I spent the day with a dealer who equips steel-furniture and gym-equipment shops. He wants an automatic fibre laser cutter for 6 m steel tubes and expects to sell 60 a year. His customers still saw and drill by hand, and have nobody to spare for loading each tube.

What he asks for:

- **Stock:** round and square tube, 6 m long, 10 to 120 mm across, up to 300 kg each. Most of it is 30 x 2 round. It comes in bundles of up to 2.5 t. The crane sets a whole bundle down, the straps come off, and the machine takes one tube at a time.
- **Waste:** no more than 100 mm left over from each tube.
- **Pace:** move the tube at 70 m/min or more and turn it at 100 rpm or more. Cut features must lie within 0.3 mm.
- **Finished pieces:** lengths up to 2 m come out on the operator's side, above the 700 mm rim of the shops' carts.
- **Space:** a bay of 11.5 x 5.8 m with 2.8 m headroom. The machine weighs at most 5.5 t without stock, and no shipped section is wider than 2.5 m.
- **Site:** two shifts a day in metal dust, inside each shop's own laser-safe cell. The cell's light curtain must stop the machine.

What is fixed on site:

- a 3 kW laser source with a QBH fibre that must never bend tighter than 200 mm radius
- 380 V three-phase, 12 kW for the machine itself
- air at 6 bar, and cutting air at 12 bar
- an extractor with a 150 mm duct

The source, chiller, extractor and control cabinet stand apart.

Our shop fabricates and machines steel. At this volume it won't make dies or moulds, and its sawing line takes lengths up to 4 m.

## Design

## What 300 kg and 100 mm ask for

The tube must be moved, turned and carried over its whole length, and nearly all of it must pass the beam. The heaviest tube sets the grip and the supports. The bundle sets the loader: 2.5 t on five slings is 2.45 kN in each sling leg.

## Two chucks, one passing through the other

The head stays at one place along the bed and the tube is fed past it. A rear chuck pushes the tail, and a front chuck steadies the tube near the beam.

If the rear nose had to stop at the front chuck's back face, 435 mm before the beam, about 405 mm of tube would be lost, even with jaws standing 45 mm out. So the 200 mm nose runs through a 216 mm bore, with 8 mm clear round its shell and 2.6 mm round fully opened jaws. At 6,900 mm of feed the tail, held 15 mm deep, is 80 mm from the beam.

The rear jaws have two steps, spanning 6 to 76 and 62 to 132 mm on a 35 mm stroke. The front jaws carry 32 mm rollers, so the tube can feed while clamped. The two pairs lie 35 mm apart along the tube, so they pass each other and close to 6 mm.

## Feeding at 80 m/min

A ball screw loses. A 50 mm screw 7 m long whips at about 250 rpm, and with a 40 mm lead it would need 1,750 rpm for 70 m/min. A helical rack and a pinion of 200 mm a turn have no such limit. A 2.4 kW servo through 7:1 gives 80 m/min at 2,800 rpm. Its force is 7.7 N m x 7 / 31.8 mm = 1.7 kN, or 1.6 kN after losses.

For short bursts the drive gives 4.8 kN, so grip limits acceleration first. Air at 0.6 MPa on a 100 mm piston gives 4.7 kN, or 4.5 kN less rod and seals, which a 45° wedge shares between two jaws, 2.25 kN each before friction in its slots. Four jaws at a friction of 0.2 hold at most 1.8 kN, so a 300 kg tube may accelerate at up to 6 m/s².

## Turning both ends together

Each chuck has a 1 kW servo and 25:1 gearing: 120 rpm and 75 N m. A 300 kg square tube of 120 mm has an inertia of at most 300 x 0.12² / 3 = 1.44 kg m². One drive brings that to speed in 0.24 s, before the chuck's own inertia.

The front rotor's discs are aluminium. The 590 mm face disc weighs about 12 kg; in steel it would be 35 kg. The spindle gear and both chuck pinions are hobbed C45. The rear jaws and wedges are milled from 42CrMo4, which can be hardened where they rub.

## A bed that stays straight

The bed is a ladder of S235 hollow sections with 150 x 200 x 8 top beams. Each side is two lengths of 3,930 mm, which suits the saw. Legs stand 1,540 mm apart. With 1.8 kN midway between them a beam sags F L³ / 48 E I = about 0.02 mm. Flat-bar pads are welded on, then milled to seat the rails and rack, so welding distortion is cut away. The guide blocks have wipers against dust.

## Supports that get out of the way

Four V supports in the bed and two in the table hold the tube on nylon rollers. A servo cylinder sets each height to the tube size. If one support carries half of the heaviest 120 mm tube, it needs 1.47 kN x 0.63 m = 0.93 kN m. The 6 kN cylinder gives 1.1 kN m at that height.

Dropping 38° takes 1.3 s, in which the carriage can run 1.7 m, so the control lowers each support more than one bay ahead.

## Moving the head

The nozzle travels from the tube's axis to 170 mm above it; the corner of a 120 mm square turns at 85 mm. Cross travel is 220 mm. Both slides use 10 mm lead ball screws and 400 W servos. The lift's motor has a brake, because such a screw can run back.

A steel chute under the nozzle stops the beam and sheds slag into a drawer. The laser is enabled only while the first table support is raised, because its lowered rollers reach under the nozzle.

## From a bundle to one tube

A sloping single-layer rack loses on space. At 8.3 kg each, 2.5 t of 30 x 2 tube is 300 tubes, or 9 m of rack. Slings hold the bundle in a pocket and spill tubes onto belts as they are wound in.

At the start the spool shaft needs 5 x 2.45 kN x 44 mm = 540 N m; its gearmotor gives 1,500 N m. The sling idlers sit 61.5 mm from a bearing on the 40 mm top shaft. At 4.9 kN each that is at most 301 N m, or 48 MPa, where C45 bears over 200 MPa in rotating bending.

Slanted blades lift 0.7 of a tube's width past adjustable stops, so only one tube rises. Their tops fall at 30°, so dry square tube slides off. Three arms on one geared shaft carry the tube over the bed. With a third of 300 kg at full reach, the 20 x 105 mm arm sees about 37 MPa.

## Making 60 a year

Plates and 2 mm cladding are laser-cut and folded, frames are sawn and welded, and round parts are turned. Nothing needs a die or mould. Rails, reducers, cylinders, slewing ring, head and gearmotors are bought.

## Fibre, cables and hoses

The fibre runs unbroken from a split gland, through a chain over the hood, to the head. The chain's legs stand 515 mm apart. At the end of the cross travel 405 mm remain, just over two radii of 200 mm. Power, signals and air reach the carriage through a second chain behind the bed.

## Building and servicing it

1. Weld the bed, mill its pads and level it.
2. Fit rails and rack, then the carriage and rear chuck.
3. Align the front chuck to the rear one and shim the gantry on.
4. Add slides, head and cladding, then the table's frame, the V supports and the table's panels.
5. Bolt the loader's two halves together, fit its shafts, arms and slings, and splice the belts in place.

Grease nipples sit in the rear chuck's face. Scrap drawers pull out at the back of the table, away from the carts.

## Against the brief

- **Stock range:** met by both chucks, 6 to 132 mm at the rear. The hand-over of the largest tubes is to be tested: the arms stop a 120 mm round tube about 31 mm short of the axis, and the V supports must centre it.
- **300 kg tubes:** missed for square tube while it turns, and for a long last piece. With the supports lowered, the front chuck carries at least half of a whole tube, 1.47 kN, but on 120 mm tube its cylinder holds a pair of jaws with only 1.85 kN x 179 / 175 x 128 / 217 = 1.1 kN. A stronger cylinder won't cure this, because the front jaws must open for the last cut and leave the rear ones only 15 mm of tube. The V supports must rise and fall with the corners and keep carrying the tube; how fast they can follow, and what load they leave the front chuck, has to be worked out. The V supports are to be tested: half a 120 mm round tube puts 1.04 kN on each roller, 60 mm out on its 12 mm axle, or about 370 MPa, and up to 660 MPa in the core of its M12 thread, where even class 8.8 yields at 640 MPa. A last piece of 1.85 m is worse: with its leftover it weighs 0.95 kN, centred 965 mm from the tail, and rests on the first table V, 285 mm from the tail. That V takes 0.95 kN x 965 / 285 = 3.2 kN, but its cylinder holds only 1.1 kN m / 0.63 m = 1.7 kN. Axles, studs and cylinder must be sized for 3.2 kN. The loader is to be tested too. Each separator needs about 1.0 kN. A 50 mm bore would give only 1.1 kN, so the slide has a 63 mm bore and gives 1.1 kN x (63 / 50)² = 1.7 kN; it takes 100 mm between its seat and the blade. An arm's front guide block takes 0.98 kN x 1,669 / 300 = 5.5 kN plus the arm's own weight, which is about all that four M5 screws would hold by friction. So the rail lies in a groove of the arm and the guide blocks in seats of their cheek, all milled 2 mm deep, and two 10 mm dowels, 360 mm apart, pin the cheek to the conveyor beam. The tube puts 0.98 kN x 1,699 / 360 = 4.6 kN on the front dowel, or 92 MPa in the beam's 5 mm wall.
- **2.5 t bundles:** met for spool torque and top shaft at the start of winding. How far the pull rises as the slings flatten has to be worked out and tested, as the gearmotor holds 4.8 kN a leg on a full spool. Taking single tubes from the bundle is to be tested.
- **Leftover:** met, 80 mm of the 100 mm allowed.
- **Feed and rotation:** met, 80 m/min for 70 and 120 rpm for 100, but missed for heavy square tube, which can turn only as fast as the supports follow its corners. At 100 rpm a 120 mm square moves its V at up to √2 x 60 mm x 10.5 rad/s = 0.89 m/s; 38° in 1.3 s gives 0.32 m/s. The supports need faster drives, or the dealer must say whether 35 rpm at the very most will do, as each V must also reverse at every flat.
- **0.3 mm accuracy:** to be tested. Backlash in the rear gears alone allows about 0.12 mm at the corner of a 120 mm square; what the feed, the slides and the tube's own bend add has to be worked out.
- **Pieces to 2 m at cart height:** missed for the shortest, which can drop through the 440 mm opening round the first V into the scrap drawer. Length and height are met; the table's top runs 2.14 m past the beam and is 765 mm high in front. Delivery of longer pieces is to be tested. Pieces of about 0.4 to 1.9 m rest on one V and tip as they part. The 13° slope may not move dry square tube, and round pieces meet no lip at the front. A catcher must rise under each piece before it parts, bridge the opening, tilt forward and reach over the table's flat front 300 mm; how it clears the beam and the V has to be worked out. A stop bar must hold every piece back, round or square, until a cart stands there.
- **Bay and headroom:** met, 10.39 x 5.10 x 2.49 m in 11.5 x 5.8 x 2.8 m; the chain over the hood rises to about 2.6 m at the ends of the head's travels, or 2.65 m with the wider bend it needs.
- **Mass:** met by estimate as drawn, 4.7 t of 5.5 t; the catcher and stronger supports must fit in the rest.
- **Shipping width:** met; the widest section, the loader's front half, is about 2.33 m over the aligner's pusher, for 2.5 m.
- **Supply:** not shown. The ratings installed add up to 10.6 kW of the 12 kW at 380 V, before the motors' losses and the stronger V cylinders; which drives may run together has to be worked out.
- **Air and extraction:** met; the cylinders are sized at 6 bar, the cutting air has its own hose to the head, and the spigot is 150 mm.
- **Fibre radius:** missed, as nothing is left for tolerance. The fixed bends are laid at 200 mm with nothing to spare, and the chain has 2.5 mm to spare at the end of the cross travel. Both need 250 mm, which sets the chain's legs 100 mm further apart and lifts it about 50 mm. The fixed leg would then run through the end of its box beside the hood; a wider box and the fibre's way into it have to be worked out.
- **Two shifts in dust:** to be tested. The bed's rails and rack lie open, so covers, and the life of guides and gears, have to be worked out.
- **Light curtain:** to be tested on site; its input lies in the stop circuit with five stop buttons. The machine's stopping time, which sets the curtain's distance, has to be worked out first.

Two trade-offs and an open point remain. The hood ends above the cut, so laser safety depends on the cell. The tube stops are reset by hand for each size. While square tube turns too fast for the supports to follow, they must stand below its corners, so long lengths are less steady; up to what speed these keep within 0.3 mm is open and has to be worked out.

## Heavy tube can still fall

The V supports that follow the corners, with stronger axles, studs and cylinders, the catcher with its stop bar, and the fibre's wider bends are not in the model that follows yet. All of them hold up its release.

design.py (build123d, millimetres) builds the pieces and their assembly, and ends with product, the parts list, where each made piece names the folder of its shop programs. Part 1 of 6:

FILE: design.py
"""Automatic fibre laser cutter for 6 m tubes: bed, two chucks, head slides, bundle loader and outfeed table."""

import functools
import itertools
import math

from build123d import *


X, Y, Z = Vector(1, 0, 0), Vector(0, 1, 0), Vector(0, 0, 1)
CUT = Mode.SUBTRACT
BOTH = (-1, 1)


def row(count, pitch, middle=0):
    return [middle + pitch * (k - (count - 1) / 2) for k in range(count)]


def span(size, middle=0):
    return middle - size / 2, middle + size / 2


def polar(radius, degrees):
    return radius * math.cos(math.radians(degrees)), radius * math.sin(math.radians(degrees))


# Materials and finishes
S235, S355, DC01, C45, CRMO, ALU = "mild steel S235", "structural steel S355", "steel DC01", "steel C45", "alloy steel 42CrMo4", "aluminium 6061-T6"
DARK, GREY, WHITE = "#35373a paint", "#5b5d60 paint", "#f4f4f5 paint"
BLUE, GREEN, ORANGE, BLACK = "#0a1edc paint", "#10c040 paint", "#c4500e paint", "#161718 paint"
STEEL, ZINC, BLACKED = "steel", "zinc steel", "blackened steel"

# Screws: pitch, clearance hole, head diameter and key of ISO 4762
PITCH = {3: 0.5, 4: 0.7, 5: 0.8, 6: 1, 8: 1.25, 10: 1.5, 12: 1.75, 14: 2, 16: 2, 20: 2.5}
CLEAR = {3: 3.4, 4: 4.5, 5: 5.5, 6: 6.6, 8: 9, 10: 11, 12: 13.5, 16: 17.5}
HEAD = {3: 5.5, 4: 7, 5: 8.5, 6: 10, 8: 13, 10: 16, 12: 18, 16: 24}
KEY = {3: 2.5, 4: 3, 5: 4, 6: 5, 8: 6, 10: 8, 12: 10, 16: 14}
BUTTON = {4: (7.6, 2.2, 2.5), 5: (9.5, 2.75, 3), 6: (10.5, 3.3, 4)}  # ISO 7380: head diameter, height, key
COUNTERSINK, SUNK = {4: 9.5, 6: 14}, 0.28  # mouth; how far the head lies under the face
HEXAGON = {6: (10, 4), 10: (16, 6.4), 12: (18, 7.5)}  # ISO 4017: across flats, height
NUT, WASHER, WIDE_WASHER = 8.4, (8.4, 16, 1.6), (10.5, 30, 2.5)  # height of ISO 4032 M10; bore, outside and thickness of ISO 7089 M8 and ISO 7093 M10
SWITCH, SWITCH_PITCH, SWITCH_NUT = (55, 65), 1, 6  # M12 x 1 sensors to IEC 60947-5-2: length of the thread, and overall; height of the lock nut

# Profile rails: rail width and height, screw, its seat over the base, hole pitch; block width, length, top, holes across and along, thread
GUIDES = {20: (20, 17.5, 5, 9, 60, 44, 77, 30, 32, 36, 5), 30: (28, 26, 8, 14, 80, 60, 97, 45, 40, 40, 8)}
# Servo motors by flange: bolt circle, pilot, shaft diameter and length, screw
SERVOS = {60: (70, 50, 14, 30, 4), 80: (90, 70, 19, 35, 6), 130: (145, 110, 22, 55, 8)}
SERVO_FLANGE = 10
# Planetary reducers by motor: flange, bolt circle, pilot, length, shaft diameter, its shoulder and end, screw
REDUCERS = {80: (90, 100, 80, 115, 20, 33, 57.5, 6), 130: (115, 130, 110, 140, 25, 8, 44, 8)}
# Ball bearings: bore, outside, width, outside of the inner ring
BEARINGS = {6900: (10, 22, 6, 13.8), 6204: (20, 47, 14, 28.6), 7020: (100, 150, 24, 116)}
# Pillow blocks UCP206 and UCP208 by shaft: centre height, length, bolt distance, width, foot, bolt
PILLOWS = {30: (42.9, 165, 121, 48, 17, 12), 40: (49.2, 184, 137, 54, 19, 12)}
INSERT_SCREW = 21  # the set screw of their inner ring, from the middle

SHEET = 2  # all cladding; it is bent on an inside radius of one thickness
FACING = 1  # milled off a seat after welding
TAB = (30, 6)  # tapped tabs that are welded into the cladding
AXIS_Z = 1040  # the tube's axis over the floor
STOCK, STOCK_SIZES = (30, 2, 6000), (10, 120)  # diameter, wall, length; the least and most that the machine takes

# Bed: a ladder of hollow sections (width, height, wall), each side in two lengths
BED_START, BED_HALF, BED_Y = -40, 3930, 325
BED_BEAM, BED_TOP = (150, 200, 8), 650
BED_SILL, SILL_Z = (150, 100, 6), 190
BED_LEG, BED_FOOT, SQUARE = (120, 120, 6), (160, 120, 6), (100, 100, 5)
BED_SIDE = BED_Y + BED_BEAM[0] / 2
LEG_X = [40 + 1540 * k for k in range(6)]
TIE_X = [20, 1560, 3020, 4640, 6180, 7720]  # the third stands back, so that its support swings clear of the middle arm
TIE_Z = (SILL_Z, 580)
FOOT_PLATE, FOOT_Z, FOOT_RIB = (190, 250, 20), 95, 8
MOUNT = (100, 240, 35)  # wedge levelling mount
RAIL_Y, RAIL_START, RAIL_PIECE, RAIL_PIECES = 350, 60, 2480, 3  # each rail is butted from three lengths
RAIL_LENGTH = RAIL_PIECES * RAIL_PIECE
PAD, PAD_LENGTH, PAD_SHOULDER = (100, 20), 1920, 2  # flat bar, milled down to the rail's seat
PAD_Y = RAIL_Y - 20
RAIL_Z = BED_TOP + PAD[1] - PAD_SHOULDER
RACK, RACK_Y, RACK_PITCH, RACK_PIECE, RACK_PIECES, RACK_X = (22, 24), 301, 160, 1440, 5, 3820  # module 2, helical, butted from five lengths
RACK_SHOULDER = (RACK_Y + RACK[0] / 2, 330)  # the rack lies against it, and the front chuck's foot is keyed on it
BUFFER, BUFFER_STUD, BUFFER_Y, BUFFER_Z = 50, 10, 300, 722
LIMIT_Y, LIMIT_AHEAD, LIMIT_GAP, SWITCH_BLOCK = -230, (45, 12), 2, (32, 20)  # the limit switches look up at the carriage, so far ahead of the left and right buffers
LIMIT_REACH = LIMIT_Y + PAD_Y - PAD[0] / 2
STOP_X, STOP_PLATE = 35, ((270, 380), 20, 100)  # its face; y, thickness, height
PANEL_PITCH, PANEL_Z, PANEL_RETURN, PANEL_SCREW_Z = 1885, (240, 690), 16, 630
TRIM, BED_TRIM_Z = (40, 3), 510
CAP_X, CAP_TOP = -235, 805
TRAY_X, TRAY_WIDTH, TRAY_Z, TRAY_HEIGHT = (-20, 3880), 130, 170, 60  # trough of the feed's energy chain
CHAIN, FEED_CHAIN_Y = (100, 50), 467  # energy chains: width and depth

# Gantry
GANTRY_X, GANTRY_Y, GANTRY_Z = (7470, 7830), 600, (100, 1960)
COLUMN_X, COLUMN, COLUMN_PAD = 7660, (150, 100, 6), (260, 70, 20)
COLUMN_BOLT_X, COLUMN_BOLT_Z = span(210), (SILL_Z, 590)

# V supports, in axes at the pivot: X toward the V
PIVOT_Z, PIVOT_OUT, SUPPORT_SWING, SUPPORT_RISE = 540, 250, 38, 2
V_X, V_BLOCK, V_ROLLER, V_STAGGER = 580, (35, 60), (36, 125), 12
V_Z = AXIS_Z - PIVOT_Z - (STOCK[0] + V_ROLLER[0]) / math.sqrt(2)
ARM_EYE, ACTUATOR_EYE = (260, 100), (0, -330)
CHEEK_GAP, CHEEK, SUPPORT_PLATE, SUPPORT_HUB = 70, 12, 20, 50
BUSH = (20, 26, 20, 32, 3)  # bore, outside, length, flange and its thickness
ACTUATOR_LENGTH = math.dist(ARM_EYE, ACTUATOR_EYE)
ACTUATOR_TILT = math.degrees(math.atan2(ARM_EYE[1] - ACTUATOR_EYE[1], ARM_EYE[0] - ACTUATOR_EYE[0]))
TABLE_MIDDLE = 8990
BASE_Z, BOSS = 90, (80, 20)  # underside of the loader's and the table's frames; tapped boss of a foot
SHAFT_KEYS, BACKLASH = {14: (5, 2), 19: (6, 2.5), 20: (6, 2.5), 22: (6, 2.5), 25: (8, 3)}, 0.1  # DIN 6885 by shaft: width, and height over the shaft
SPIGOT_PLAY, RING_PRESS = 0.12, {6900: 0.01, 6204: 0.02, 7020: 0.02}  # of a turned spigot in a milled seat; of an outer ring in its seat
DOWEL_OVER, DOWEL_UNDER = 0.01, 0.03  # dowels and pivot pins are m6, and are pressed into holes from an undersize reamer

# Carriage, at the left end of its travel
CARRIAGE_X, CARRIAGE_Y, CARRIAGE_PLATE = (135, 555), 380, 20
CARRIAGE_Z = RAIL_Z + GUIDES[30][7] - FACING
DECK_Z = CARRIAGE_Z + CARRIAGE_PLATE
BLOCK_X, BLOCK_SEAT = (195, 495), (110, 66)
FEED_LEAD, FEED_RATIO, FEED_DRIVE_X = 200, 7, 300  # 30 helical teeth of module 2 run 200 mm a turn
FEED_PINION = FEED_LEAD / math.pi
DRIVE_PLATE, DRIVE_HOLES, MESH_TRAVEL = (190, 114, 15), (160, 80), 2  # the plate is shifted to set the pinion's backlash
FEED_DRIVE_Y = RACK_Y - RACK[0] / 2 - FEED_PINION / 2
FEED_MOTOR, CHUCK_MOTOR, CHUCK_RATIO = (130, 200, "2.4 kW, 7.7 N m"), (80, 140, "1 kW, 3.2 N m"), 5
TOW_X, TOW_PLATE = (310, 390), 8
COVER = [(-380, 713), (-380, 1246), (-333, 1293), (10, 1293, 120), (135, 1133), (380, 1133), (380, 713)]
COVER_SCREW_X, COVER_WAY, GROMMET = (255, 435), Vector(490, CARRIAGE_Y, 830), 80
COVER_TABS = [(-365, 800), (-120, 1278), (365, 800), (365, 1090)]
TAIL_BOX = (118, (-382, -150), (978, 1260))  # depth, y, z

# Rear chuck, about its axis
UPRIGHT, HEADSTOCK_X = 25, 435
GEAR_GAP, GEAR_WIDTH = 8, 25  # between an upright and its gears
REAR_MODULE, REAR_TEETH = 2.5, (110, 22)
REAR_DRIVE_Y = -REAR_MODULE * sum(REAR_TEETH) / 2
CARTRIDGE_X, CARTRIDGE, CARTRIDGE_FLANGE = (265, 460), 176, (222, 12, 200)  # flange: diameter, thickness, bolt circle
SPINDLE_TAIL, SPINDLE_BORE, GEAR_SEAT, GEAR_BOLTS = 240, 25, 112, 140
REAR_GEAR_X = HEADSTOCK_X + UPRIGHT + GEAR_GAP
NOSE_X, NOSE, NOSE_BORE, SPINDLE_FLANGE = (REAR_GEAR_X + GEAR_WIDTH, 945), 200, 184, 25
CYLINDER_X, CYLINDER_BOLTS, CYLINDER_BORE, PISTON = (NOSE_X[0] + SPINDLE_FLANGE, 700), 150, 100, 22
UNION, UNION_BOLTS, LANCE = (66, 90), 82, (24, 26)  # the lance takes the air through the spindle: diameter, and depth in the cylinder
JAW_COVER, JAW_DEPTH, GUIDE_FLOOR, GUIDE_LIP, COVER_BOLTS, NIPPLE = 8, 60, 20, 2, 160, (11.5, 62)  # each jaw slides between the guide's floor and its cover
GUIDE_X = (NOSE_X[1] - JAW_COVER - JAW_DEPTH, NOSE_X[1] - JAW_COVER)
JAW_WIDTH, JAW_FINGER, JAW_LAND, JAW_ROOT, JAW_STROKE, JAW_PLAY = 34, 8, 5, 0.5, 35, 0.1
JAW_R, FINGER_R, JAW_STEPS, JAW_PIN = (53, 104), 90, ((38, 990), (66, 1010)), (889, 65)  # drawn open; the steps span 6 to 76 and 62 to 132, and reach through the front chuck for a remnant of 80
SERRATION, JAW_LEAD_IN = (3, 3.5, 0.9), (4, 3)  # cutter, pitch and depth; length and rise
WEDGE, WEDGE_X, WEDGE_BRIDGE, WEDGE_R, WEDGE_NOSE, FORK_X = 20, (865, 935), (798, 828), 77, 40, 929

# Front chuck, about its axis
FRONT_X, FRONT_FOOT, FRONT_Y = 7520, ((7510, 7740), 362, 20), 325  # foot: x, half width, thickness
FRONT_MODULE, FRONT_TEETH, FRONT_DRIVE_ANGLE = 3, (160, 32), 40
FRONT_DRIVE = polar(FRONT_MODULE * sum(FRONT_TEETH) / 2, FRONT_DRIVE_ANGLE)
FRONT_BORE, ROTOR, ROTOR_X = 216, 590, 7600  # the bore lets the rear chuck's nose through
SLEWING, SLEWING_BOLTS, AIR_RING_BOLTS = (306, 392, 466), (348, 430), (280, 287)
SLEWING_PILOTS, SLEWING_PLAY, PILOT_PLAY = (2, 5), 0.2, 0.04  # recesses centre the slewing ring on the upright, and the rotor on the ring; both are clocked true within the play
SLEWING_X = FRONT_X + UPRIGHT - SLEWING_PILOTS[0]
REAR_DISC, FACE_DISC, HUB_LENGTH, HUB, HUB_SEAT, HUB_SPIGOT, HUB_BOLTS = 15, 20, 109, 272, 260, 226, 243
CAM, CAM_RING, CAM_OFFSET, CAM_GAP = 14, 296, 128, 0.3  # ground thickness, diameter, how far the slots pass the axis, and play at each face
HUB_X = ROTOR_X + REAR_DISC
FACE_X = HUB_X + HUB_LENGTH + FACE_DISC
CAM_X = [HUB_X + HUB_LENGTH - k * (CAM + CAM_GAP) for k in (2, 1)]
ROLLER, ROLLER_OPEN, FRONT_STROKE = (32, 130), 124, 105  # drawn open; shut, the rollers span 6 mm
FRONT_JAW, FRONT_BLOCK_R, FRONT_RAIL, FRONT_RAIL_R, FRONT_GAUGE, JAW_RISER = 25, 247, 185, 195, 112, 35  # each jaw rides on two rails
CAM_PIN_R, CAM_PIN = 265, 20
CLAMP_R, CLAMP_ANGLE, CLAMP_BODY = 180, 35, (77, 122)
CROSS_BEAM, SLIDE_Z, SLIDE_PAD = (150, 150, 8), 1530, 12
COLUMN_PLATE, COLUMN_SHIM, COLUMN_FOOT_Z = 12, 2, 140  # the shims take up the tolerance of the two weldments
COLUMN_Y = BED_SIDE + COLUMN_PAD[2] + COLUMN_SHIM + COLUMN_PLATE + COLUMN[1] / 2
COLUMN_FACE = COLUMN_Y + COLUMN[1] / 2
POST, POST_X, POST_Z = 20, 110, (220, 1400)  # posts that carry the column covers
RETURN_Y, LINTEL_Z, SHIELD_Z = BED_SIDE + 3, 1345, (700, 1440)
SPATTER_GUARD = (1348, 460, 125)  # under the head slides: z, width, depth
HOOD_X, HOOD_Y, HOOD_Z = 8018, (-400, 440), 1250
ROOF_Z = GANTRY_Z[1] - SHEET
ROOF_SLOT, SIDE_BOX = (-185, 215), (690, 1765)  # the side box's end and floor
WINDOW_Y, WINDOW_Z, RIM = (-197, 306), (1329, 1638), 30
STRIP_X, STRIP_DEPTH, STRIP_Z, STRIP_END, STRIP_SCREW_Z = (7555, 7785), 34, (115, 1985), 395, (300, 1750)
HANDLE_X, HANDLE_Z = 7718, (773, 1157)
CONSOLE_X, CONSOLE_Y, CONSOLE_Z, SHELF = (7095, 7690), (-780, -660), (735, 1320), (170, 75)  # shelf: depth, height of its cheeks
SCREEN, SCREEN_Z, BUTTON_PITCH, BUTTON_Z = (480, 270), 1110, 60, (825, 870)
ARM_X, ARM_Z, ARM_TUBE = 7515, (850, 1200), (60, 60, 4)  # the console's arms
BOARD, BOARD_HOLES, BOARD_Z, SPACER = (120, 80, 1.6), (110, 70), 1020, 10
LOWER_PLUGS, HOME_PLUGS, CONTROLLER_PLUG = (-30, -18, *row(4, 14, 17)), (3, 31), -23  # brake, supply and four sensors below, the others above
VALVE_Z, AIR_UNIT_Z, SOCKET_Z, AIR_INLET_Z = 900, 1110, row(4, 80, 500), 700
GLAND, GLAND_AT, FIBRE_BEND, FIBRE_X = 50, (560, 280), 200, 7800  # the fibre's way in, its least radius, and where it rises
BACK_STOP = Vector(7510, GANTRY_Y, 1300)  # a stop button on the loader's side

# Head slides, in axes on the back of their plate: X out, Z along the travel
CROSS_TRAVEL, LIFT_TRAVEL, LIFT_OFFSET, LEAD = 220, 170, -15, 10
SLIDE_PLATE, CHANNEL, SLIDE_RAIL_Y, SLIDE_BLOCK_Z, SCREW_X, MOTOR_PLATE = (30, 170), (15, 68), 60, 45, 40, 12
SLIDE_DEPTH = SLIDE_PLATE[0] + GUIDES[20][7]
CROSS_MOTOR, LIFT_MOTOR = (60, 110, "400 W, 1.3 N m"), (60, 150, "400 W, 1.3 N m, with 24 V holding brake")
HEAD_PLATE, HEAD_DROP, BEAM_OFFSET, HEAD_HOLES = (12, 190), 405, 75.5, (100, (111, 189))  # drop: from the carriage's middle to the nozzle

# The energy chain over the hood
CHAIN_X, CHAIN_PIN_Z, CHAIN_PLATE, CHAIN_BEND = 7888, 2035, 6, 200
BOW_LINKS, LEG_LINKS, LEG_LEAN, END_LINK = 7, (2, 3), 4, 70  # the links bend one way only
CHAIN_LEGS = (70, 585)
LINK_LEANS = ([LEG_LEAN * (k + 1) / LEG_LINKS[0] for k in range(LEG_LINKS[0])] + [LEG_LEAN + (180 - 2 * LEG_LEAN) * (k + 0.5) / BOW_LINKS for k in range(BOW_LINKS)]
              + [180 - LEG_LEAN * k / LEG_LINKS[1] for k in range(LEG_LINKS[1], 0, -1)])
LINK = (CHAIN_LEGS[1] - CHAIN_LEGS[0]) / sum(math.sin(math.radians(lean)) for lean in LINK_LEANS)
LINK_SWING = 2 * math.degrees(math.asin(LINK / 2 / CHAIN_BEND))

# Outfeed table
TABLE_X, TABLE_Y, TABLE_SKIRT, TABLE_SHEET = (7840, 10150), 600, 20, 3
TABLE_LEVEL, TABLE_KNEE, TABLE_HIGH, KNEE_RADIUS = 765, -300, 980, 500
TABLE_LEG, TABLE_PITCH, TABLE_RAIL_Y, TABLE_FOOT_Y, RIB = (100, 50, 4), 1100, 400, 480, (8, 70)
TABLE_SCREW_Z, TABLE_TRIM_Z, END_RIM = (50, 400, 480, 725), 442, (50, 8)  # rim: depth, height over the top
POCKET_NECK, POCKET_HEAD, POCKET_X = (-80, 138), (-165, 250), (0, 375, 815)
JAW_RELIEF = (20, (-200, 295))  # the top's edge stands back from the front chuck's jaws: depth, and ends along the slope
PAN, PAN_X, PAN_PLAY = (740, -440, 40), span(1350, TABLE_MIDDLE), 3  # scrap drawers: width, inner end, height
CHUTE, CHUTE_AT, CHUTE_SLOPE, CHUTE_CHEEKS = (165, 300, 8), (7870, 300), 35, 260  # it stops the beam, and sheds the slag into the first drawer
DUCT, DUCT_AT, DUCT_FLANGE = 150, (8200, 520), (190, 6)  # spigot for the fume extractor

# Loader: a frame of SQUARE tube with a sill in front, a trestle in the middle and a beam behind
LOADER_X, SILL_Y, TRESTLE_Y, REAR_Y, TRESTLE_TOP = (890, 7210), 1400, 2835, 3930, 795
SLING_X, STATION_X = row(5, 1300, 4000), (1850, 4170, 6160)
LOADER_FOOT_X, POST_SHIFT, CROSS_SHIFT, GUSSET = row(6, 1180, 4170), 35, 125, (100, 200, 8)
GUSSET_GAP, BUTTRESS = 70, (170, 480, 8)
SPLICE, SPLICE_BOLTS, SPLICE_PLATES, WALL_BOLT_Z = (180, 100), (140, 56), (20, 15), (450, 640)  # the magazine unbolts from the trestle for transport
WALL_Y, WALL_Z, WALL_TUBE, WALL_RIB, WALL_SHEET = (2885, 4065), (110, 1330), (80, 60, 3), (50, 50, 3), 3
CRUSH_TUBE = (20, 4)  # tubes welded through post and stile carry the wall bolts' preload: diameter and wall
WALL_PAINT = {"Left": "#66686b paint", "Right": WHITE}
HORN, HORN_WIDTH, HORN_SIDE, HORN_WRAP, ANCHOR = (4100, 1330), 70, 8, 4, (20, 600)  # the rear posts; anchor: pin and height
SLING, SPOOL, IDLER, SPOOL_Y = (50, 4), (80, 150), (134, 148), 2330  # core and flange diameters; the idlers bring the slings up to the belts
SPOOL_FLAT, SPOOL_KEY, SPOOL_WIND = 28, (12, 8, 200, 5), 1600  # the sunk seat of the sling clamp; DIN 6885 key and its depth in the shaft; degrees to empty the slings
BUNDLE, BUNDLE_TUBE, BUNDLE_CORNER = 5, (150, 2, 10), (1040, 3075, 235)  # tubes each way; side, wall, radius
LINE_SHAFT, TRANSFER_SHAFT, CROSS_PIN = 40, 30, 10
TOP_RISER, SPOOL_RISER, MOTOR_PAD = 70, 30, 12
TOP_SHAFT_X, SPOOL_SHAFT_X, TRANSFER_SHAFT_X = (1230, 4390, 6730), (1330, 3700, 6780), (1610, 2140, 3665, 4460, 6290)
PULLEY, TAIL_Y, BELT, CONVEYOR_BEAM, TAIL_CHEEK, BRACKET = (142, 56), 1200, (50, 4), (60, 140, 5), 20, 10
TAIL_AXLE, TAIL_NOSE, TAKE_UP = 20, 80, (-12, 25)  # the axle's travel in its slots; the belts are drawn stretched by 1 %
OUTER_BEARING, STUB_Z = -205, 700  # each arm's pinion runs between two bearings
SPROCKET, ROLLER_CHAIN = 71, (16, 10)  # root diameter of 16 teeth; width and depth of chain 10B
CONVEYOR_CHAIN_X, CONVEYOR_MOTOR = 3775, (2680, 780)
TRANSFER_CHAIN_X, TRANSFER_MOTOR, SPOOL_MOTOR_X = STATION_X[1] - 140, (1248, 500), 3040
ARM_PLATE, ARM_Y, ARM_EDGES, ARM_RAIL, ARM_RAIL_Z, ARM_BLOCK_Y = 20, (50, 1830), (790, 845, 950), (480, 1830), 885, (1400, 1700)
ARM_SEAT = 2  # depth of the milled seats whose shoulders hold the arm's rail and its guide blocks
CRADLE_Z, FIN, WEAR_STRIP, ARM_RACK, TRANSFER_PINION = 870, (365, 1007), 8, (420, 1420), 100
LIP, LIP_PAD, LIP_KNEE, LIP_LEAN, LIP_TIP, LIP_SCREW_Z = 36, 8, 925, 30, (70, 14), (808, 852)  # tip: length and thickness
SEPARATOR_X, SEPARATOR_PEAK, SEPARATOR_SLANT, SEPARATOR_STROKE, BLADE = 240, (1260, 1110), 30, 150, (10, 70, 660)
BLADE_TOP = 185  # square to the blade, so that it falls at 30 degrees and dry square tubes slide off
STOP_BITE, STOP_HORN, STOP_Z, STOP_SCREW_Y = 0.7, (45, 25), (932, 962), (1170, 1205)  # the stops are set so that the blades take 0.7 of one tube
SENSOR_REACH, SENSOR_Z, SENSOR_X, SENSOR_Y = 28, 985, 100, 2700  # tube sensors at the stop and at the head of the middle belt
ALIGNER_Y, ALIGNER_Z, ALIGNER_TOP, PUSHER = 940, 1000, 940, (1092, 420, (870, 1035))  # pusher: face, width, z
ALIGNER_POST, ALIGNER_SWEEP = (50, 100, 4), (965, 1140)  # a flat post lets the pusher sweep all that the magazine's walls allow
STOP_BOX, WALL_STOP, HORN_STOP = (68, 53, 84), (3055, 1100), 700  # stop buttons on the left wall and on two rear posts: side, depth, screws; y and z; under the post's top
BELT_TUBE, AXIS_TUBE_X = (1040, 1340), ALIGNER_SWEEP[1]


# ---------------------------------------------------------------- features

PIECES = {}  # name: material and finish, or what is bought
FEATURES = {}  # name: the piece's stock section, turned profile and hole table
noted = {}


def catalogued(title, entry):
    """Names a piece after its function, and keeps its entry and its hole table."""

    def wrap(build):
        @functools.cache
        @functools.wraps(build)
        def make(*sizes):
            noted.clear()
            noted.update(holes=[], threads=[])
            part = build(*sizes)
            part.label = name = title.format(*sizes) if title else build.__name__[5:].replace("_", " ").capitalize()
            PIECES[name] = {key: value(*sizes) if callable(value) else value.format(*sizes) if isinstance(value, str) else value for key, value in entry.items()}
            if "bought" not in entry:
                PIECES[name].setdefault("folder", name.lower().replace(" ", "_"))
            if noted["threads"]:
                PIECES[name]["threads"] = noted["threads"]
            FEATURES[name] = dict(noted)
            return part

        return make

    return wrap


def made(material, finish, title=None, **more):
    return catalogued(title, dict(material=material, finish=finish, **more))


def bought(what, finish=STEEL, title=None, **more):
    return catalogued(title, dict(bought=what, finish=finish, **more))


def grid(xs, ys, zs):
    """Points at all combinations; a single number stands for itself."""
    return [Vector(*p) for p in itertools.product(*(v if hasattr(v, "__iter__") else [v] for v in (xs, ys, zs)))]


def ring(x, diameter, count, start=0, centre=(0, 0)):
    """Points on a circle about an axis along X."""
    turns = [math.radians(start + 360 * k / count) for k in range(count)]
    return [Vector(x, centre[0] + diameter / 2 * math.cos(t), centre[1] + diameter / 2 * math.sin(t)) for t in turns]


def across(axis, at):
    """The sketch plane across an axis: (y, z) across X, (x, z) across Y, (x, y) across Z."""
    return {"x": Plane.YZ.offset(at), "y": Plane.XZ.offset(-at), "z": Plane.XY.offset(at)}[axis]


def outline(corners):
    """A sketch through corners (u, v), or (u, v, radius) where they are rounded."""
    with BuildSketch() as sketch:
        Polygon(*[c[:2] for c in corners], align=None)
        for u, v, radius in (c for c in corners if len(c) == 3):
            fillet(sketch.vertices().sort_by_distance((u, v, 0))[0], radius)
    return sketch.sketch


def rectangle(us, vs, radius=None):
    return [(u, v, radius) if radius else (u, v) for u, v in ((us[0], vs[0]), (us[1], vs[0]), (us[1], vs[1]), (us[0], vs[1]))]


def prism(axis, shape, ends, mode=Mode.ADD):
    """Extrudes a sketch, or an outline through corners, along an axis from end to end."""
    sketch = outline(shape) if isinstance(shape, list) else shape
    extrude(across(axis, min(ends)) * sketch, abs(ends[1] - ends[0]), dir={"x": X, "y": Y, "z": Z}[axis], mode=mode)


def block(xs, ys, zs, mode=Mode.ADD):
    with Locations((min(xs), min(ys), min(zs))):
        Box(abs(xs[1] - xs[0]), abs(ys[1] - ys[0]), abs(zs[1] - zs[0]), align=Align.MIN, mode=mode)


def rounds(points, way, diameter, length, mode=Mode.ADD):
    """Cylinders that start at the points."""
    with Locations(*[Plane(p, z_dir=way) for p in (points if isinstance(points, list) else [points])]):
        Cylinder(diameter / 2, length, align=(Align.CENTER, Align.CENTER, Align.MIN), mode=mode)


def turned(profile, mode=Mode.ADD):
    """Revolves a profile of (x, diameter) about X."""
    revolve(outline([(x, d / 2) for x, d in profile]), Axis.X, mode=mode)
    noted.setdefault("profile", profile)


def sleeve(ends, bore, outside, edge=0.5):
    """A ring along X with its edges broken."""
    (a, b), e = ends, 2 * edge
    inside = [(b, bore + e), (b - edge, bore), (a + edge, bore), (a, bore + e)] if bore else [(b, 0), (a, 0)]
    return [(a, outside - e), (a + edge, outside), (b - edge, outside), (b, outside - e), *inside]


def bearing_seat(number):
    """Diameter and depth of the seat of a bearing's outer ring."""
    _, outside, width, _ = BEARINGS[number]
    return outside - RING_PRESS[number], width


def stock(axis, size, ends):
    """A sawn length about an axis: a round bar (d,), a flat bar (w, h) or a hollow section (w, h, wall)."""
    with BuildSketch() as section:
        if len(size) == 3:
            RectangleRounded(size[0], size[1], 2 * size[2])
            RectangleRounded(size[0] - 2 * size[2], size[1] - 2 * size[2], size[2], mode=CUT)
        elif len(size) == 2:
            Rectangle(*size)
        else:
            Circle(size[0] / 2)
    prism(axis, section.sketch, ends)
    noted["stock"] = axis, size, ends


def offset_path(path, thickness=SHEET, radius=SHEET):
    """The two faces of sheet along a path of corners; the metal lies to the left, and a corner (u, v, radius) has an inside radius of its own."""
    points = [Vector(*p[:2]) for p in path]
    lefts = [Z.cross(b - a).normalized() for a, b in zip(points, points[1:])]
    face, back = [tuple(points[0])[:2]], [tuple(points[0] + lefts[0] * thickness)[:2]]
    for given, corner, before, after in zip(path[1:], points[1:], lefts, lefts[1:]):
        inside = given[2] if len(given) == 3 else radius
        radii = (inside + thickness, inside) if before.cross(after).Z > 0 else (inside, inside + thickness)
        face.append((*tuple(corner)[:2], radii[0]))
        back.append((*tuple(corner + (before + after) * (thickness / (1 + before.dot(after))))[:2], radii[1]))
    return [*face, tuple(points[-1])[:2]], [*back, tuple(points[-1] + lefts[-1] * thickness)[:2]]


def folded(axis, path, ends, thickness=SHEET, radius=SHEET):
    """Sheet folded along a path of corners."""
    face, back = offset_path(path, thickness, radius)
    prism(axis, face + back[::-1], ends)


def pan(xs, ys, depth):
    """A tray that stands on z = 0, with four flanges and open corners."""
    for axis, (a, b), (c, d) in (("y", xs, ys), ("x", ys, xs)):
        folded(axis, [(a, depth), (a, 0), (b, 0), (b, depth)], (c + 2.5 * SHEET, d - 2.5 * SHEET))


def drill(points, way, diameter, depth, **kind):
    rounds(points, way, diameter, depth, CUT)
    noted["holes"] += [dict(at=Vector(p), way=way, d=diameter, depth=depth, **kind) for p in points]


def ream(points, way, diameter, depth):
    drill(points, way, diameter, depth, reamed=True)


def thread(start, way, size, length, male, pitch=None):
    noted["threads"].append({"male": male, "d": size, "pitch": pitch or PITCH[size], "from": list(Vector(start)), "to": list(Vector(start) + way * length)})


def tap(points, way, size, depth, blind=False, pitch=None):
    """Tapped holes, coarse unless a pitch is given; under a blind one the tap drill runs on for three pitches."""
    drill(points, way, size, depth, tapped=True, blind=blind, pitch=pitch)
    if blind:
        rounds(points, way, size - PITCH[size], depth + 3 * PITCH[size], CUT)
    for p in points:
        thread(p, way, size, depth, False, pitch)


def counterbore(points, way, size, depth, seat):
    """Clearance holes for cap screws whose heads bear at seat under the face."""
    drill(points, way, CLEAR[size], depth)
    drill(points, way, math.ceil(HEAD[size] + 1), seat, flat=True)


def countersink(points, way, size, depth):
    mouth = COUNTERSINK[size]
    drill(points, way, CLEAR[size], depth, countersink=mouth)
    with Locations(*[Plane(p, z_dir=way) for p in points]):
        Cone(mouth / 2, 0, mouth / 2, align=(Align.CENTER, Align.CENTER, Align.MIN), mode=CUT)


def slot(axis, start, end, width, ends, mode=CUT):
    with BuildSketch() as sketch:
        SlotCenterPoint((Vector(*start) + Vector(*end)) / 2, end, width)
    prism(axis, sketch.sketch, ends, mode)


def studs(points, way, size, length, pitch=None):
    rounds(points, way, size, length)
    for p in points:
        thread(p, way, size, length, True, pitch)


def keyway_size(shaft):
    """Width of a hub's keyway, and how far it reaches from the axis."""
    width, height = SHAFT_KEYS[shaft]
    return width, shaft / 2 + height + 0.3


def shaft_key(ends, shaft):
    """A parallel key on a shaft along X, toward +Y."""
    width, height = SHAFT_KEYS[shaft]
    block(ends, (0, shaft / 2 + height), span(width - 0.04))


def hub_keyway(ends, shaft):
    width, reach = keyway_size(shaft)
    block(ends, (0, reach), span(width), CUT)


def teeth(module, count, turn=0):
    """The outline of an involute gear of 20 degrees, with a tooth at the angle turn."""
    pitch = module * count / 2
    base, root, tip = pitch * math.cos(math.radians(20)), pitch - 1.25 * module, pitch + module
    roll = lambda r: math.degrees(math.tan(a := math.acos(min(base / r, 1))) - a)
    half = lambda r: math.degrees((math.pi * module / 2 - BACKLASH) / pitch / 2) + roll(pitch) - roll(r)
    low = max(base, root + 0.3 * module)
    fillet_points = [(root + rise * module, half(low) + math.degrees(aside * module / root)) for rise, aside in ((0, 0.3), (0.15, 0.08))]
    flank = [*fillet_points, *[(r, half(r)) for r in (low, (low + tip) / 2, tip)]]
    rising, falling = ([polar(r, side * a) for r, a in flank] for side in BOTH)
    with BuildLine() as tooth:
        Polyline(rising[:3])
        ThreePointArc(rising[2:])
        Polyline(rising[4], falling[4])
        ThreePointArc(falling[2:])
        Polyline(*falling[2::-1], polar(root, 360 / count - flank[0][1]))
    noted["gear"] = module, count
    return Face(Wire([edge.rotate(Axis.Z, turn + 360 * k / count) for edge in tooth.edges() for k in range(count)]))


def band(wheels, thickness, wraps=None):
    """A belt round wheels (u, v, radius), anticlockwise, or clockwise where the radius is negative; with wraps, an open band whose ends lie so many degrees round the first and last wheel."""
    sides = []
    for more in (0, thickness):
        lap = [(Vector(u, v), r + math.copysign(more, r) if r * wheels[0][2] > 0 else r + math.copysign(thickness - more, r)) for u, v, r in wheels]
        pairs = list(zip(lap, lap[1:] + ([] if wraps else lap[:1])))
        leaves = [math.degrees(math.atan2((b - a).Y, (b - a).X) - math.asin((q - p) / (b - a).length)) - 90 for (a, p), (b, q) in pairs]
        sense = [math.copysign(1, r) for _, r in lap]
        angles = [leaves[0] - sense[0] * wraps[0], *leaves, leaves[-1] + sense[-1] * wraps[1]] if wraps else [leaves[-1], *leaves]
        sweeps = [s * (s * (b - a) % 360) for s, a, b in zip(sense, angles, angles[1:])]
        sides.append([[centre + Vector(*polar(r, a + sweep * f)) for f in (0, 0.5, 1)] for (centre, r), a, sweep in zip(lap, angles, sweeps)])
    loops = [sides[0] + [arc[::-1] for arc in sides[1][::-1]]] if wraps else sides[::-1]
    with BuildSketch() as sketch:
        for arcs, mode in zip(loops, (Mode.ADD, CUT)):
            with BuildLine():
                for arc, following in zip(arcs, arcs[1:] + arcs[:1]):
                    ThreePointArc(arc)
                    Line(arc[2], following[0])
            make_face(mode=mode)
    return sketch.sketch


def hexagon(flats, start, height, mode=Mode.ADD):
    prism("z", [polar(flats / math.sqrt(3), 60 * k) for k in range(6)], (start, start + height), mode)


# ---------------------------------------------------------------- standard parts


@bought("ISO4762 M{}x{}", BLACKED, "Cap screw M{}x{}")
def make_cap_screw(size, length):
    with BuildPart() as screw:
        rounds((0, 0, 0), Z, HEAD[size], size)
        rounds((0, 0, 0), -Z, size, length)
        hexagon(KEY[size], 0.45 * size, size, CUT)
    return screw.part


@bought("ISO7380 M{}x{}", BLACKED, "Button screw M{}x{}")
def make_button_screw(size, length):
    head, height, key = BUTTON[size]
    with BuildPart() as screw:
        with BuildSketch(Plane.XZ):
            with BuildLine():
                Polyline((0.2 * head, height), (0, height), (0, -length), (size / 2, -length), (size / 2, 0), (head / 2, 0), (head / 2, 0.15 * height))
                RadiusArc((head / 2, 0.15 * height), (0.2 * head, height), -0.55 * head)
            make_face()
        revolve(axis=Axis.Z)
        hexagon(key, 0.4 * height, height, CUT)
    return screw.part


@bought("ISO10642 M{}x{}", STEEL, "Countersunk screw M{}x{}")
def make_countersunk_screw(size, length):
    with BuildPart() as screw:
        Cone(size / 2, 1.12 * size, 0.62 * size, align=(Align.CENTER, Align.CENTER, Align.MAX))
        rounds((0, 0, 0), -Z, size, length)
        hexagon(BUTTON[size][2], -0.44 * size, size, CUT)
    return screw.part


@bought("ISO4017 M{}x{}", ZINC, "Bolt M{}x{}")
def make_bolt(size, length):
    with BuildPart() as bolt:
        hexagon(HEXAGON[size][0], 0, HEXAGON[size][1])
        rounds((0, 0, 0), -Z, size, length)
    return bolt.part


@bought("ISO4026 M{}x{}", BLACKED, "Set screw M{}x{}")
def make_set_screw(size, length):
    with BuildPart() as screw:
        rounds((0, 0, 0), -Z, size, length)
        hexagon(size / 2, -0.4 * length, length, CUT)
    return screw.part


@bought("ISO2338 {}x{}", STEEL, "Pin {}x{}")
def make_pin(diameter, length):
    with BuildPart() as pin:
        rounds((0, 0, 0), Z, diameter, length)
        chamfer(pin.edges().filter_by(GeomType.CIRCLE), diameter / 10)
    return pin.part


@bought("hardened dowel pin ISO 8735, {} x {}", STEEL, "Dowel {}x{}", material="steel")
def make_dowel(diameter, length):
    with BuildPart() as dowel:
        rounds((0, 0, 0), Z, diameter + DOWEL_OVER, length)
        chamfer(dowel.edges().filter_by(GeomType.CIRCLE), 1)
    return dowel.part


@bought("slotted spring pin ISO 8752, heavy duty, {} x {}", BLACKED, "Spring pin {}x{}", material="spring steel")
def make_spring_pin(diameter, length):
    """Drawn as it sits in its hole, with the slot shut."""
    with BuildPart() as pin:
        rounds((0, 0, 0), Z, diameter + DOWEL_OVER, length)
        chamfer(pin.edges().filter_by(GeomType.CIRCLE), diameter / 10)
        rounds((0, 0, 0), Z, 0.6 * diameter, length, CUT)
    return pin.part


def nut(flats, height, size, pitch=None):
    with BuildPart() as body:
        hexagon(flats, 0, height)
        Hole(size / 2)
        thread((0, 0, 0), Z, size, height, False, pitch)
    return body.part


@bought("ISO4032 M10", ZINC, "Nut M10")
def make_nut():
    return nut(HEXAGON[10][0], NUT, 10)


@bought("ISO4035 M12x1", ZINC)
def make_switch_nut():
    return nut(HEXAGON[12][0], SWITCH_NUT, 12, SWITCH_PITCH)


def washer(bore, outside, thickness):
    with BuildPart() as disc:
        rounds((0, 0, 0), Z, outside, thickness)
        Hole(bore / 2)
    return disc.part


@bought("ISO7089 M8", BLACKED, "Washer M8")
def make_washer():
    return washer(*WASHER)


@bought("ISO7093 M10", BLACKED, "Wide washer M10")
def make_wide_washer():
    return washer(*WIDE_WASHER)


def bearing_name(number):
    return f"sealed angular-contact ball bearing {number}, 100 x 150 x 24" if number == 7020 else f"BEARING {number}"


@bought(bearing_name, STEEL, "Bearing {} inner ring")
def make_inner_ring(number):
    bore, _, width, middle = BEARINGS[number]
    with BuildPart() as race:
        rounds((0, 0, 0), Z, middle, width)
        Hole(bore / 2)
    return race.part


@bought(bearing_name, STEEL, "Bearing {} outer ring")
def make_outer_ring(number):
    _, outside, width, middle = BEARINGS[number]
    with BuildPart() as race:
        rounds((0, 0, 0), Z, outside, width)
        Hole(middle / 2 + 0.05)
        rounds(grid(0, 0, (0, width - 0.3)), Z, (outside + middle) / 2, 0.3, CUT)
    return race.part


def rail_section(size, play=0.0):
    """A profile rail with a ball groove in each flank."""
    w, h = GUIDES[size][0] / 2 + play, GUIDES[size][1]
    flank = [(w, 0), (w, 0.35 * h), (w - 0.12 * h, 0.47 * h), (w - 0.12 * h, 0.63 * h), (w, 0.75 * h), (w, h + play)]
    return flank + [(-y, z) for y, z in flank[::-1]]


def rail_holes(size, length):
    return row(math.ceil((length - 20) / GUIDES[size][4]), GUIDES[size][4])


def block_holes(size):
    return span(GUIDES[size][9]), span(GUIDES[size][8])


def guide_name(size, *_):
    return f"linear guide HG{size}, rail with recirculating ball blocks"


@bought(guide_name, STEEL, "Rail {} x {}", material="steel")
def make_rail(size, length):
    _, height, screw, seat = GUIDES[size][:4]
    with BuildPart() as rail:
        prism("x", rail_section(size), span(length))
        counterbore(grid(rail_holes(size, length), 0, height), -Z, screw, height, height - seat)
    return rail.part


@bought(guide_name, STEEL, "Guide block {}", material="steel")
def make_guide_block(size):
    width, length, top, _, _, screw = GUIDES[size][5:]
    with BuildPart() as runner:
        block(span(0.72 * length), span(width), (size / 4.5, top))
        block(span(length), span(width - 2), (size / 4.5, top - 1))  # end caps with wipers
        prism("x", rail_section(size, 0.05), span(length), CUT)
        tap(grid(*block_holes(size), top), -Z, screw, screw + 3)
    return runner.part


def servo_name(flange, length, rating):
    return f"AC servo motor, {flange} flange, 3000 rpm, absolute encoder, {rating}"


@bought(servo_name, BLACK, "Servo {} x {} stator", grams=lambda flange, length, _: round(flange**2 * length / 420))
def make_servo_stator(flange, length, rating):
    """The flange's face is at x = 0, the shaft points to +X."""
    circle, pilot, shaft, _, screw = SERVOS[flange]
    cap = 0.25 * length
    with BuildPart() as stator:
        prism("x", rectangle(span(flange), span(flange), flange / 15), (cap - length, 0))
        rounds(ring(-SERVO_FLANGE, circle + 6, 4, 45), -X, HEAD[screw] + 8, length, CUT)
        rounds((cap - length, 0, 0), -X, 0.85 * flange, cap)  # encoder
        rounds((0, 0, 0), X, pilot, 3)
        rounds(grid((cap / 2 - length, 1.6 * cap - length), 0, 0), Z, flange / 4, flange / 2 + 14)  # encoder and power sockets
        drill(ring(0, circle, 4, 45), -X, CLEAR[screw], SERVO_FLANGE)
        rounds((3, 0, 0), -X, shaft + 0.1, 0.8 * length, CUT)
        rounds((-15, 0, 0), -X, 0.5 * flange + 1, 0.45 * length, CUT)
    return stator.part


@bought(servo_name, STEEL, "Servo {} x {} rotor", grams=lambda flange, length, _: round(flange**2 * length / 1400))
def make_servo_rotor(flange, length, rating):
    _, _, shaft, out, _ = SERVOS[flange]
    with BuildPart() as rotor:
        rounds((out, 0, 0), -X, shaft, out + 0.75 * length)
        rounds((-15.1, 0, 0), -X, 0.5 * flange, 0.45 * length - 0.2)
        shaft_key((8, out - 2), shaft)
    return rotor.part


def reducer_name(motor, ratio):
    return f"planetary reducer, {REDUCERS[motor][0]} flange, {ratio}:1, 3 arcmin"


@bought(reducer_name, "aluminium", "Reducer {} case", grams=lambda motor, _: round(motor**2 / 3))
def make_reducer_case(motor, ratio):
    """The output flange's face is at x = 0, the shaft points to +X."""
    flange, circle, pilot, length, shaft, _, _, screw = REDUCERS[motor]
    with BuildPart() as case:
        prism("x", rectangle(span(flange), span(flange), 6), (-14, 0))
        rounds((5, 0, 0), -X, pilot, length)
        prism("x", rectangle(span(motor), span(motor), 6), (-length, 30 - length))
        tap(ring(0, circle, 4, 45), -X, screw, 14)
        tap(ring(-length, SERVOS[motor][0], 4, 45), X, SERVOS[motor][4], 18)
        rounds((-length, 0, 0), X, SERVOS[motor][1] + 0.04, 4, CUT)
        rounds((-length, 0, 0), X, 40.1, length - 40, CUT)
        rounds((-15, 0, 0), -X, 0.7 * pilot + 1, 40, CUT)
        rounds((5, 0, 0), -X, shaft + 5.1, 25, CUT)
    return case.part


@bought(reducer_name, STEEL, "Reducer {} sun", grams=lambda motor, _: 3 * motor)
def make_reducer_sun(motor, ratio):
    length, pilot = REDUCERS[motor][3], REDUCERS[motor][2]
    with BuildPart() as sun:
        rounds((6 - length, 0, 0), X, 40, length - 50)  # keyed input hub
        rounds((-54.9, 0, 0), X, 0.6 * pilot, 14)
        rounds((-length, 0, 0), X, SERVOS[motor][2], SERVOS[motor][3] + 2, CUT)
        hub_keyway((-length, SERVOS[motor][3] - length), SERVOS[motor][2])
    return sun.part


@bought(reducer_name, STEEL, "Reducer {} carrier", grams=lambda motor, _: 9 * motor)
def make_reducer_carrier(motor, ratio):
    _, _, pilot, _, shaft, shoulder, end, _ = REDUCERS[motor]
    with BuildPart() as carrier:
        rounds((-15.1, 0, 0), -X, 0.7 * pilot, 25.6)
        rounds((-16, 0, 0), X, shaft + 5, shoulder + 16)
        rounds((0, 0, 0), X, shaft, end)
        shaft_key((shoulder + 2, end - 2), shaft)
        tap([(end, 0, 0)], -X, 6, 18)
    return carrier.part


def pillow_name(shaft):
    return f"pillow block ball bearing UCP2{shaft // 5:02d}"


@bought(pillow_name, "#d8dadc paint", "Pillow block {} housing", material="cast iron")
def make_pillow_housing(shaft):
    """About X, standing on its foot under the axis."""
    height, length, bolts, width, foot, bolt = PILLOWS[shaft]
    with BuildPart() as housing:
        prism("z", rectangle(span(width), span(length), 12), (-height, foot - height))
        prism("x", rectangle(span(2 * height - 2), (-height, height - 1), None)[:2] + [(height - 1, height - 1, height - 2), (1 - height, height - 1, height - 2)], span(30))
        rounds((-width, 0, 0), X, shaft + 14.1, 2 * width, CUT)
        rounds((-9.05, 0, 0), X, shaft + 30.1, 18.1, CUT)
        drill(grid(0, span(bolts), foot - height), -Z, CLEAR[bolt], foot)
        rounds((0, 0, height - 2), Z, 7, 10)  # grease nipple
    return housing.part


@bought(pillow_name, BLACKED, "Pillow block {} insert", material="steel")
def make_pillow_insert(shaft):
    with BuildPart() as insert:
        turned([(-17, shaft), (-17, shaft + 14), (-9, shaft + 14), (-9, shaft + 30), (9, shaft + 30), (9, shaft + 14), (INSERT_SCREW + 6, shaft + 14), (INSERT_SCREW + 6, shaft)])
        tap([(INSERT_SCREW, 0, shaft / 2 + 7.5)], -Z, 8, 9)
    return insert.part


def barrel_sensor():
    """Its sensing face is at z = 0 and looks along -Z."""
    with BuildPart() as sensor:
        studs([(0, 0, 0)], Z, 12, SWITCH[0], SWITCH_PITCH)
        rounds((0, 0, 0), Z, 9, SWITCH[1])
    return sensor.part


@bought("inductive proximity switch M12 x 1, 24 V PNP, three wires, 4 mm", "chrome", grams=40)
def make_proximity_switch():
    return barrel_sensor()


@bought("photoelectric diffuse sensor M12 x 1, 24 V PNP, three wires, 150 mm", "chrome", grams=40)
def make_tube_sensor():
    return barrel_sensor()


@made(S235, DARK, "Switch block {:g}")
def make_switch_block(reach):
    """It is welded on by its end at -Y."""
    width, height = SWITCH_BLOCK
    with BuildPart() as lug:
        stock("y", (width, height), (-reach, width / 2))
        tap([(0, 0, height / 2)], -Z, 12, height, pitch=SWITCH_PITCH)
    return lug.part


@bought("polyurethane buffer 50 x 50, 90 Shore A, with steel face and M10 stud, 200 J in 20 mm", "black rubber", material="rubber", grams=200)
def make_buffer():
    with BuildPart() as buffer:
        rounds((0, 0, 0), Z, BUFFER, BUFFER)
        studs([(0, 0, 0)], -Z, BUFFER_STUD, 18)
    return buffer.part


@bought("levelling foot M16, 100 base with a hole for a floor anchor", BLACK, material="steel", grams=600)
def make_levelling_foot():
    with BuildPart() as foot:
        rounds((0, 0, 0), Z, 100, 22)
        chamfer(foot.edges().sort_by(Axis.Z)[-1], 10)
        hexagon(24, 22, 14)
        drill([(0, 31, 22)], -Z, CLEAR[10], 22)
        studs([(0, 0, 36)], Z, 16, BASE_Z - 38)
    return foot.part


@bought("panel locknut M{} x 1.5", "black plastic", "Panel nut M{}", material="PA6")
def make_panel_nut(size):
    return nut(size + 7, 6, size, 1.5)


@made(S235, DARK)
def make_foot_boss():
    with BuildPart() as boss:
        prism("z", rectangle(span(BOSS[0]), span(BOSS[0]), 8), (-BOSS[1], 0))
        tap([(0, 0, 0)], -Z, 16, BOSS[1])
    return boss.part


@made(S235, WHITE)
def make_tab():
    with BuildPart() as tab:
        block(span(TAB[0]), span(TAB[0]), (-TAB[1], 0))
        tap([(0, 0, 0)], -Z, 5, TAB[1])
    return tab.part


# ---------------------------------------------------------------- bed

PANELS = [(k * PANEL_PITCH, min((k + 1) * PANEL_PITCH - 4, GANTRY_X[0] + 40)) for k in range(4)]
PANEL_SCREWS = [x for a, b in PANELS for x in (a + 60, (a + b) / 2, b - 60)]
TRAY_LENGTH = (TRAY_X[1] - TRAY_X[0]) / 2
TRAY_MIDDLES, TRAY_HOLES = row(2, TRAY_LENGTH, sum(TRAY_X) / 2), row(3, 800)
TRAY_SCREWS = [middle + x for middle in TRAY_MIDDLES for x in TRAY_HOLES]
CAP_SCREW_Z = (480, 620)

def bed_beam(half, outside_x=(), cap=False):
    """Half of a top beam, along X from its own start."""
    start = BED_START + half * BED_HALF
    with BuildPart() as beam:
        stock("x", BED_BEAM, (0, BED_HALF))
        if inside := [x - start for x in outside_x if start < x < start + BED_HALF]:
            tap(grid(inside, -BED_BEAM[0] / 2, PANEL_SCREW_Z - BED_TOP + BED_BEAM[1] / 2), Y, 6, BED_BEAM[2])
        for side in BOTH if cap else ():
            tap(grid(20, side * BED_BEAM[0] / 2, [z - BED_TOP + BED_BEAM[1] / 2 for z in CAP_SCREW_Z]), -side * Y, 6, BED_BEAM[2])
    return beam.part


@made(S235, DARK)
def make_front_left_beam():
    return bed_beam(0, PANEL_SCREWS, cap=True)


@made(S235, DARK)
def make_front_right_beam():
    return bed_beam(1, PANEL_SCREWS)


@made(S235, DARK)
def make_back_left_beam():
    return bed_beam(0, cap=True)


@made(S235, DARK)
def make_back_right_beam():
    return bed_beam(1)


@made(S235, "#75777a paint")
def make_bed_sill():
    with BuildPart() as sill:
        stock("x", BED_SILL, (0, BED_HALF))
    return sill.part


@made(S235, DARK)
def make_tray_sill():
    with BuildPart() as sill:
        stock("x", BED_SILL, (0, BED_HALF))
        tap(grid([x - BED_START for x in TRAY_SCREWS], BED_SILL[0] / 2, TRAY_Z + TRAY_HEIGHT - 15 - SILL_Z), -Y, 6, BED_SILL[2])
    return sill.part


@made(S235, DARK)
def make_bed_leg():
    with BuildPart() as leg:
        stock("z", BED_LEG, (0, BED_TOP - BED_BEAM[1] - SILL_Z - BED_SILL[1] / 2))
    return leg.part


@made(S235, GREY)
def make_bed_tie():
    with BuildPart() as tie:
        stock("y", SQUARE, span(2 * BED_Y - BED_BEAM[0]))
    return tie.part


@made(S235, DARK)
def make_bed_foot():
    with BuildPart() as foot:
        stock("z", BED_FOOT, (0, SILL_Z - BED_SILL[1] / 2 - FOOT_Z))
    return foot.part


@made(S235, DARK)
def make_foot_plate():
    with BuildPart() as plate:
        prism("z", rectangle(span(FOOT_PLATE[0]), span(FOOT_PLATE[1]), 5), (-FOOT_PLATE[2], 0))
        tap([(0, 0, 0)], -Z, 20, FOOT_PLATE[2])
    return plate.part


@made(S235, DARK)
def make_foot_rib():
    """It stands on a foot plate and points along Y."""
    inner, outer, height = BED_FOOT[1] / 2, FOOT_PLATE[1] / 2 - 5, SILL_Z - BED_SILL[1] / 2 - FOOT_Z
    with BuildPart() as rib:
        prism("x", [(inner, 0), (outer, 0), (outer, 10), (inner + 12, height), (inner, height)], span(FOOT_RIB))
    return rib.part


@bought("wedge levelling mount 240 x 100 with M20 stud, 20 kN", GREEN, material="cast iron")
def make_levelling_mount():
    width, length, height = MOUNT
    with BuildPart() as mount:
        prism("z", rectangle(span(width), (45 - length, 45), 6), (0, height))
        prism("z", rectangle(span(28), (-150, -55), 13), (0, height), CUT)  # slot for the anchor bolt
        block(span(28), (45 - length, -100), (height - 14, height), CUT)
        prism("x", [(-45, height), (45, height), (45, height + 25), (-35, height + 25)], span(80))
        studs([(0, 0, height + 25)], Z, 20, FOOT_Z - height - 25)
    return mount.part


def rail_pad(rack):
    seat, rail = RAIL_Z - BED_TOP - PAD[1] / 2, RAIL_Y + GUIDES[30][0] / 2
    with BuildPart() as pad:
        stock("x", PAD, span(PAD_LENGTH))
        for ys in ((0, RACK_SHOULDER[0]), (RACK_SHOULDER[1], rail)) if rack else ((0, rail),):
            block(span(PAD_LENGTH), [y - PAD_Y for y in ys], (seat, PAD[1]), CUT)
        tap(grid(rail_holes(30, PAD_LENGTH), RAIL_Y - PAD_Y, seat), -Z, 8, PAD[1] - PAD_SHOULDER)
        if rack:
            tap(grid(row(PAD_LENGTH // RACK_PITCH, RACK_PITCH), RACK_Y - PAD_Y, seat), -Z, 6, PAD[1] - PAD_SHOULDER)
    return pad.part


@made(S235, BLACK)
def make_rail_pad():
    return rail_pad(rack=False)


@made(S235, BLACK)
def make_rack_pad():
    return rail_pad(rack=True)


FEED_RACK = "rack and pinion set, module 2 helical, hardened, keyed 30-tooth pinion, 200 mm a turn"
RACK_HOLES = row(RACK_PIECE // RACK_PITCH, RACK_PITCH)


@bought(FEED_RACK, BLACKED, material="steel")
def make_feed_rack():
    with BuildPart() as rack:
        block(span(RACK_PIECE), span(RACK[0]), (0, RACK[1]))
        counterbore(grid(RACK_HOLES, 0, RACK[1]), -Z, 6, RACK[1], 7)
    return rack.part


@made(S235, DARK)
def make_stop_plate():
    (y0, y1), thickness, height = STOP_PLATE
    with BuildPart() as plate:
        prism("x", [(y0, 0), (y1, 0), (y1, height, 8), (y0, height, 8)], (-thickness, 0))
        tap([(0, BUFFER_Y, BUFFER_Z - BED_TOP)], -X, BUFFER_STUD, thickness)
    return plate.part


@made(S235, DARK)
def make_column_pad():
    with BuildPart() as pad:
        prism("y", rectangle(span(COLUMN_PAD[0]), span(COLUMN_PAD[1]), 5), (0, COLUMN_PAD[2]))
        tap(grid(COLUMN_BOLT_X, COLUMN_PAD[2], 0), -Y, 16, COLUMN_PAD[2])
    return pad.part


def bed_panel(length):
    (low, high), back = PANEL_Z, PANEL_RETURN - SHEET
    with BuildPart() as panel:
        folded("x", [(back, high), (-SHEET, high), (-SHEET, low), (back, low)], (0, length))
        drill(grid((60, length / 2, length - 60), -SHEET, PANEL_SCREW_Z), Y, CLEAR[6], SHEET)
    return panel.part


@made(DC01, WHITE)
def make_bed_panel():
    return bed_panel(PANELS[0][1] - PANELS[0][0])


@made(DC01, WHITE)
def make_short_bed_panel():
    return bed_panel(PANELS[3][1] - PANELS[3][0])


def trim(length):
    """A strip that is taped on over the seams of the panels."""
    with BuildPart() as strip:
        block((0, length), (-TRIM[1], 0), span(TRIM[0]))
    return strip.part


@made("acrylic", "#0c0c96 plastic")
def make_bed_trim():
    return trim((GANTRY_X[0] - 3) / 3)


@made(DC01, WHITE)
def make_end_cap():
    with BuildPart() as cap:
        folded("x", [(BED_SIDE + SHEET, PANEL_Z[0]), (BED_SIDE + SHEET, CAP_TOP), (-BED_SIDE - SHEET, CAP_TOP), (-BED_SIDE - SHEET, PANEL_Z[0])], (CAP_X, -4))
        for side in BOTH:
            drill(grid(BED_START + 20, side * (BED_SIDE + SHEET), CAP_SCREW_Z), -side * Y, CLEAR[6], SHEET)
    return cap.part


@made(DC01, WHITE)
def make_end_cap_wall():
    with BuildPart() as wall:
        y = BED_SIDE + SHEET
        prism("x", [(-y, PANEL_Z[0]), (y, PANEL_Z[0]), (y, CAP_TOP, 4), (-y, CAP_TOP, 4)], (CAP_X - SHEET, CAP_X))
    return wall.part


@made(DC01, DARK)
def make_chain_trough():
    with BuildPart() as trough:
        folded("x", [(0, TRAY_HEIGHT), (0, 0), (TRAY_WIDTH, 0), (TRAY_WIDTH, TRAY_HEIGHT / 2)], span(TRAY_LENGTH - 1))
        drill(grid(TRAY_HOLES, 0, TRAY_HEIGHT - 15), Y, CLEAR[6], SHEET)
        drill(grid(TRAY_LENGTH / 2 - 30, span(60, FEED_CHAIN_Y - BED_SIDE), 0), Z, CLEAR[6], SHEET)
    return trough.part


# ---------------------------------------------------------------- V supports


@made(S235, BLACK)
def make_support_cheek():
    back, (_, low) = SQUARE[0] / 2 - PIVOT_OUT, ACTUATOR_EYE
    with BuildPart() as cheek:
        prism("y", [(back, 75), (back, low - 55), (35, low - 35, 30), (35, 35, 30)], span(CHEEK))
        prism("y", rectangle((back + 50, -45), (low + 50, -50), 25), span(CHEEK), CUT)
        ream(grid(0, -CHEEK / 2, (0, low)), Y, BUSH[0] - DOWEL_UNDER, CHEEK)
    return cheek.part


@made(S235, BLACK)
def make_support_arm():
    end, (u, v) = V_X - V_BLOCK[1] / 2, ARM_EYE
    with BuildPart() as arm:
        prism("y", [(0, -58, 38), (u - 60, v + 45, 15), (u - 15, v - 32, 22), (u + 32, v - 15, 22), (u + 30, v + 135, 30), (u + 130, v + 250, 60), (end, V_Z - 45), (end, V_Z + 20), (u + 85, v + 312, 110), (-58, 0, 38)], span(SUPPORT_PLATE))
        rounds((0, -SUPPORT_PLATE, 0), Y, SUPPORT_HUB + 0.3, 2 * SUPPORT_PLATE, CUT)
        ream([(u, -SUPPORT_PLATE / 2, v)], Y, 16 - DOWEL_UNDER, SUPPORT_PLATE)
    return arm.part


HUB_HALF = CHEEK_GAP / 2 - BUSH[4] - 0.2


@made(S235, BLACK)
def make_support_hub():
    with BuildPart() as hub:
        turned(sleeve((-HUB_HALF, HUB_HALF), BUSH[1], SUPPORT_HUB))
    return hub.part


@bought("flanged sintered bronze bush 20 x 26 x 20", "bronze", material="bronze")
def make_pivot_bush():
    bore, outside, length, flange, rim = BUSH
    with BuildPart() as bush:
        rounds((0, 0, 0), Z, flange, rim)
        rounds((0, 0, 0), -Z, outside, length - rim)
        Hole(bore / 2 + 0.03)
    return bush.part
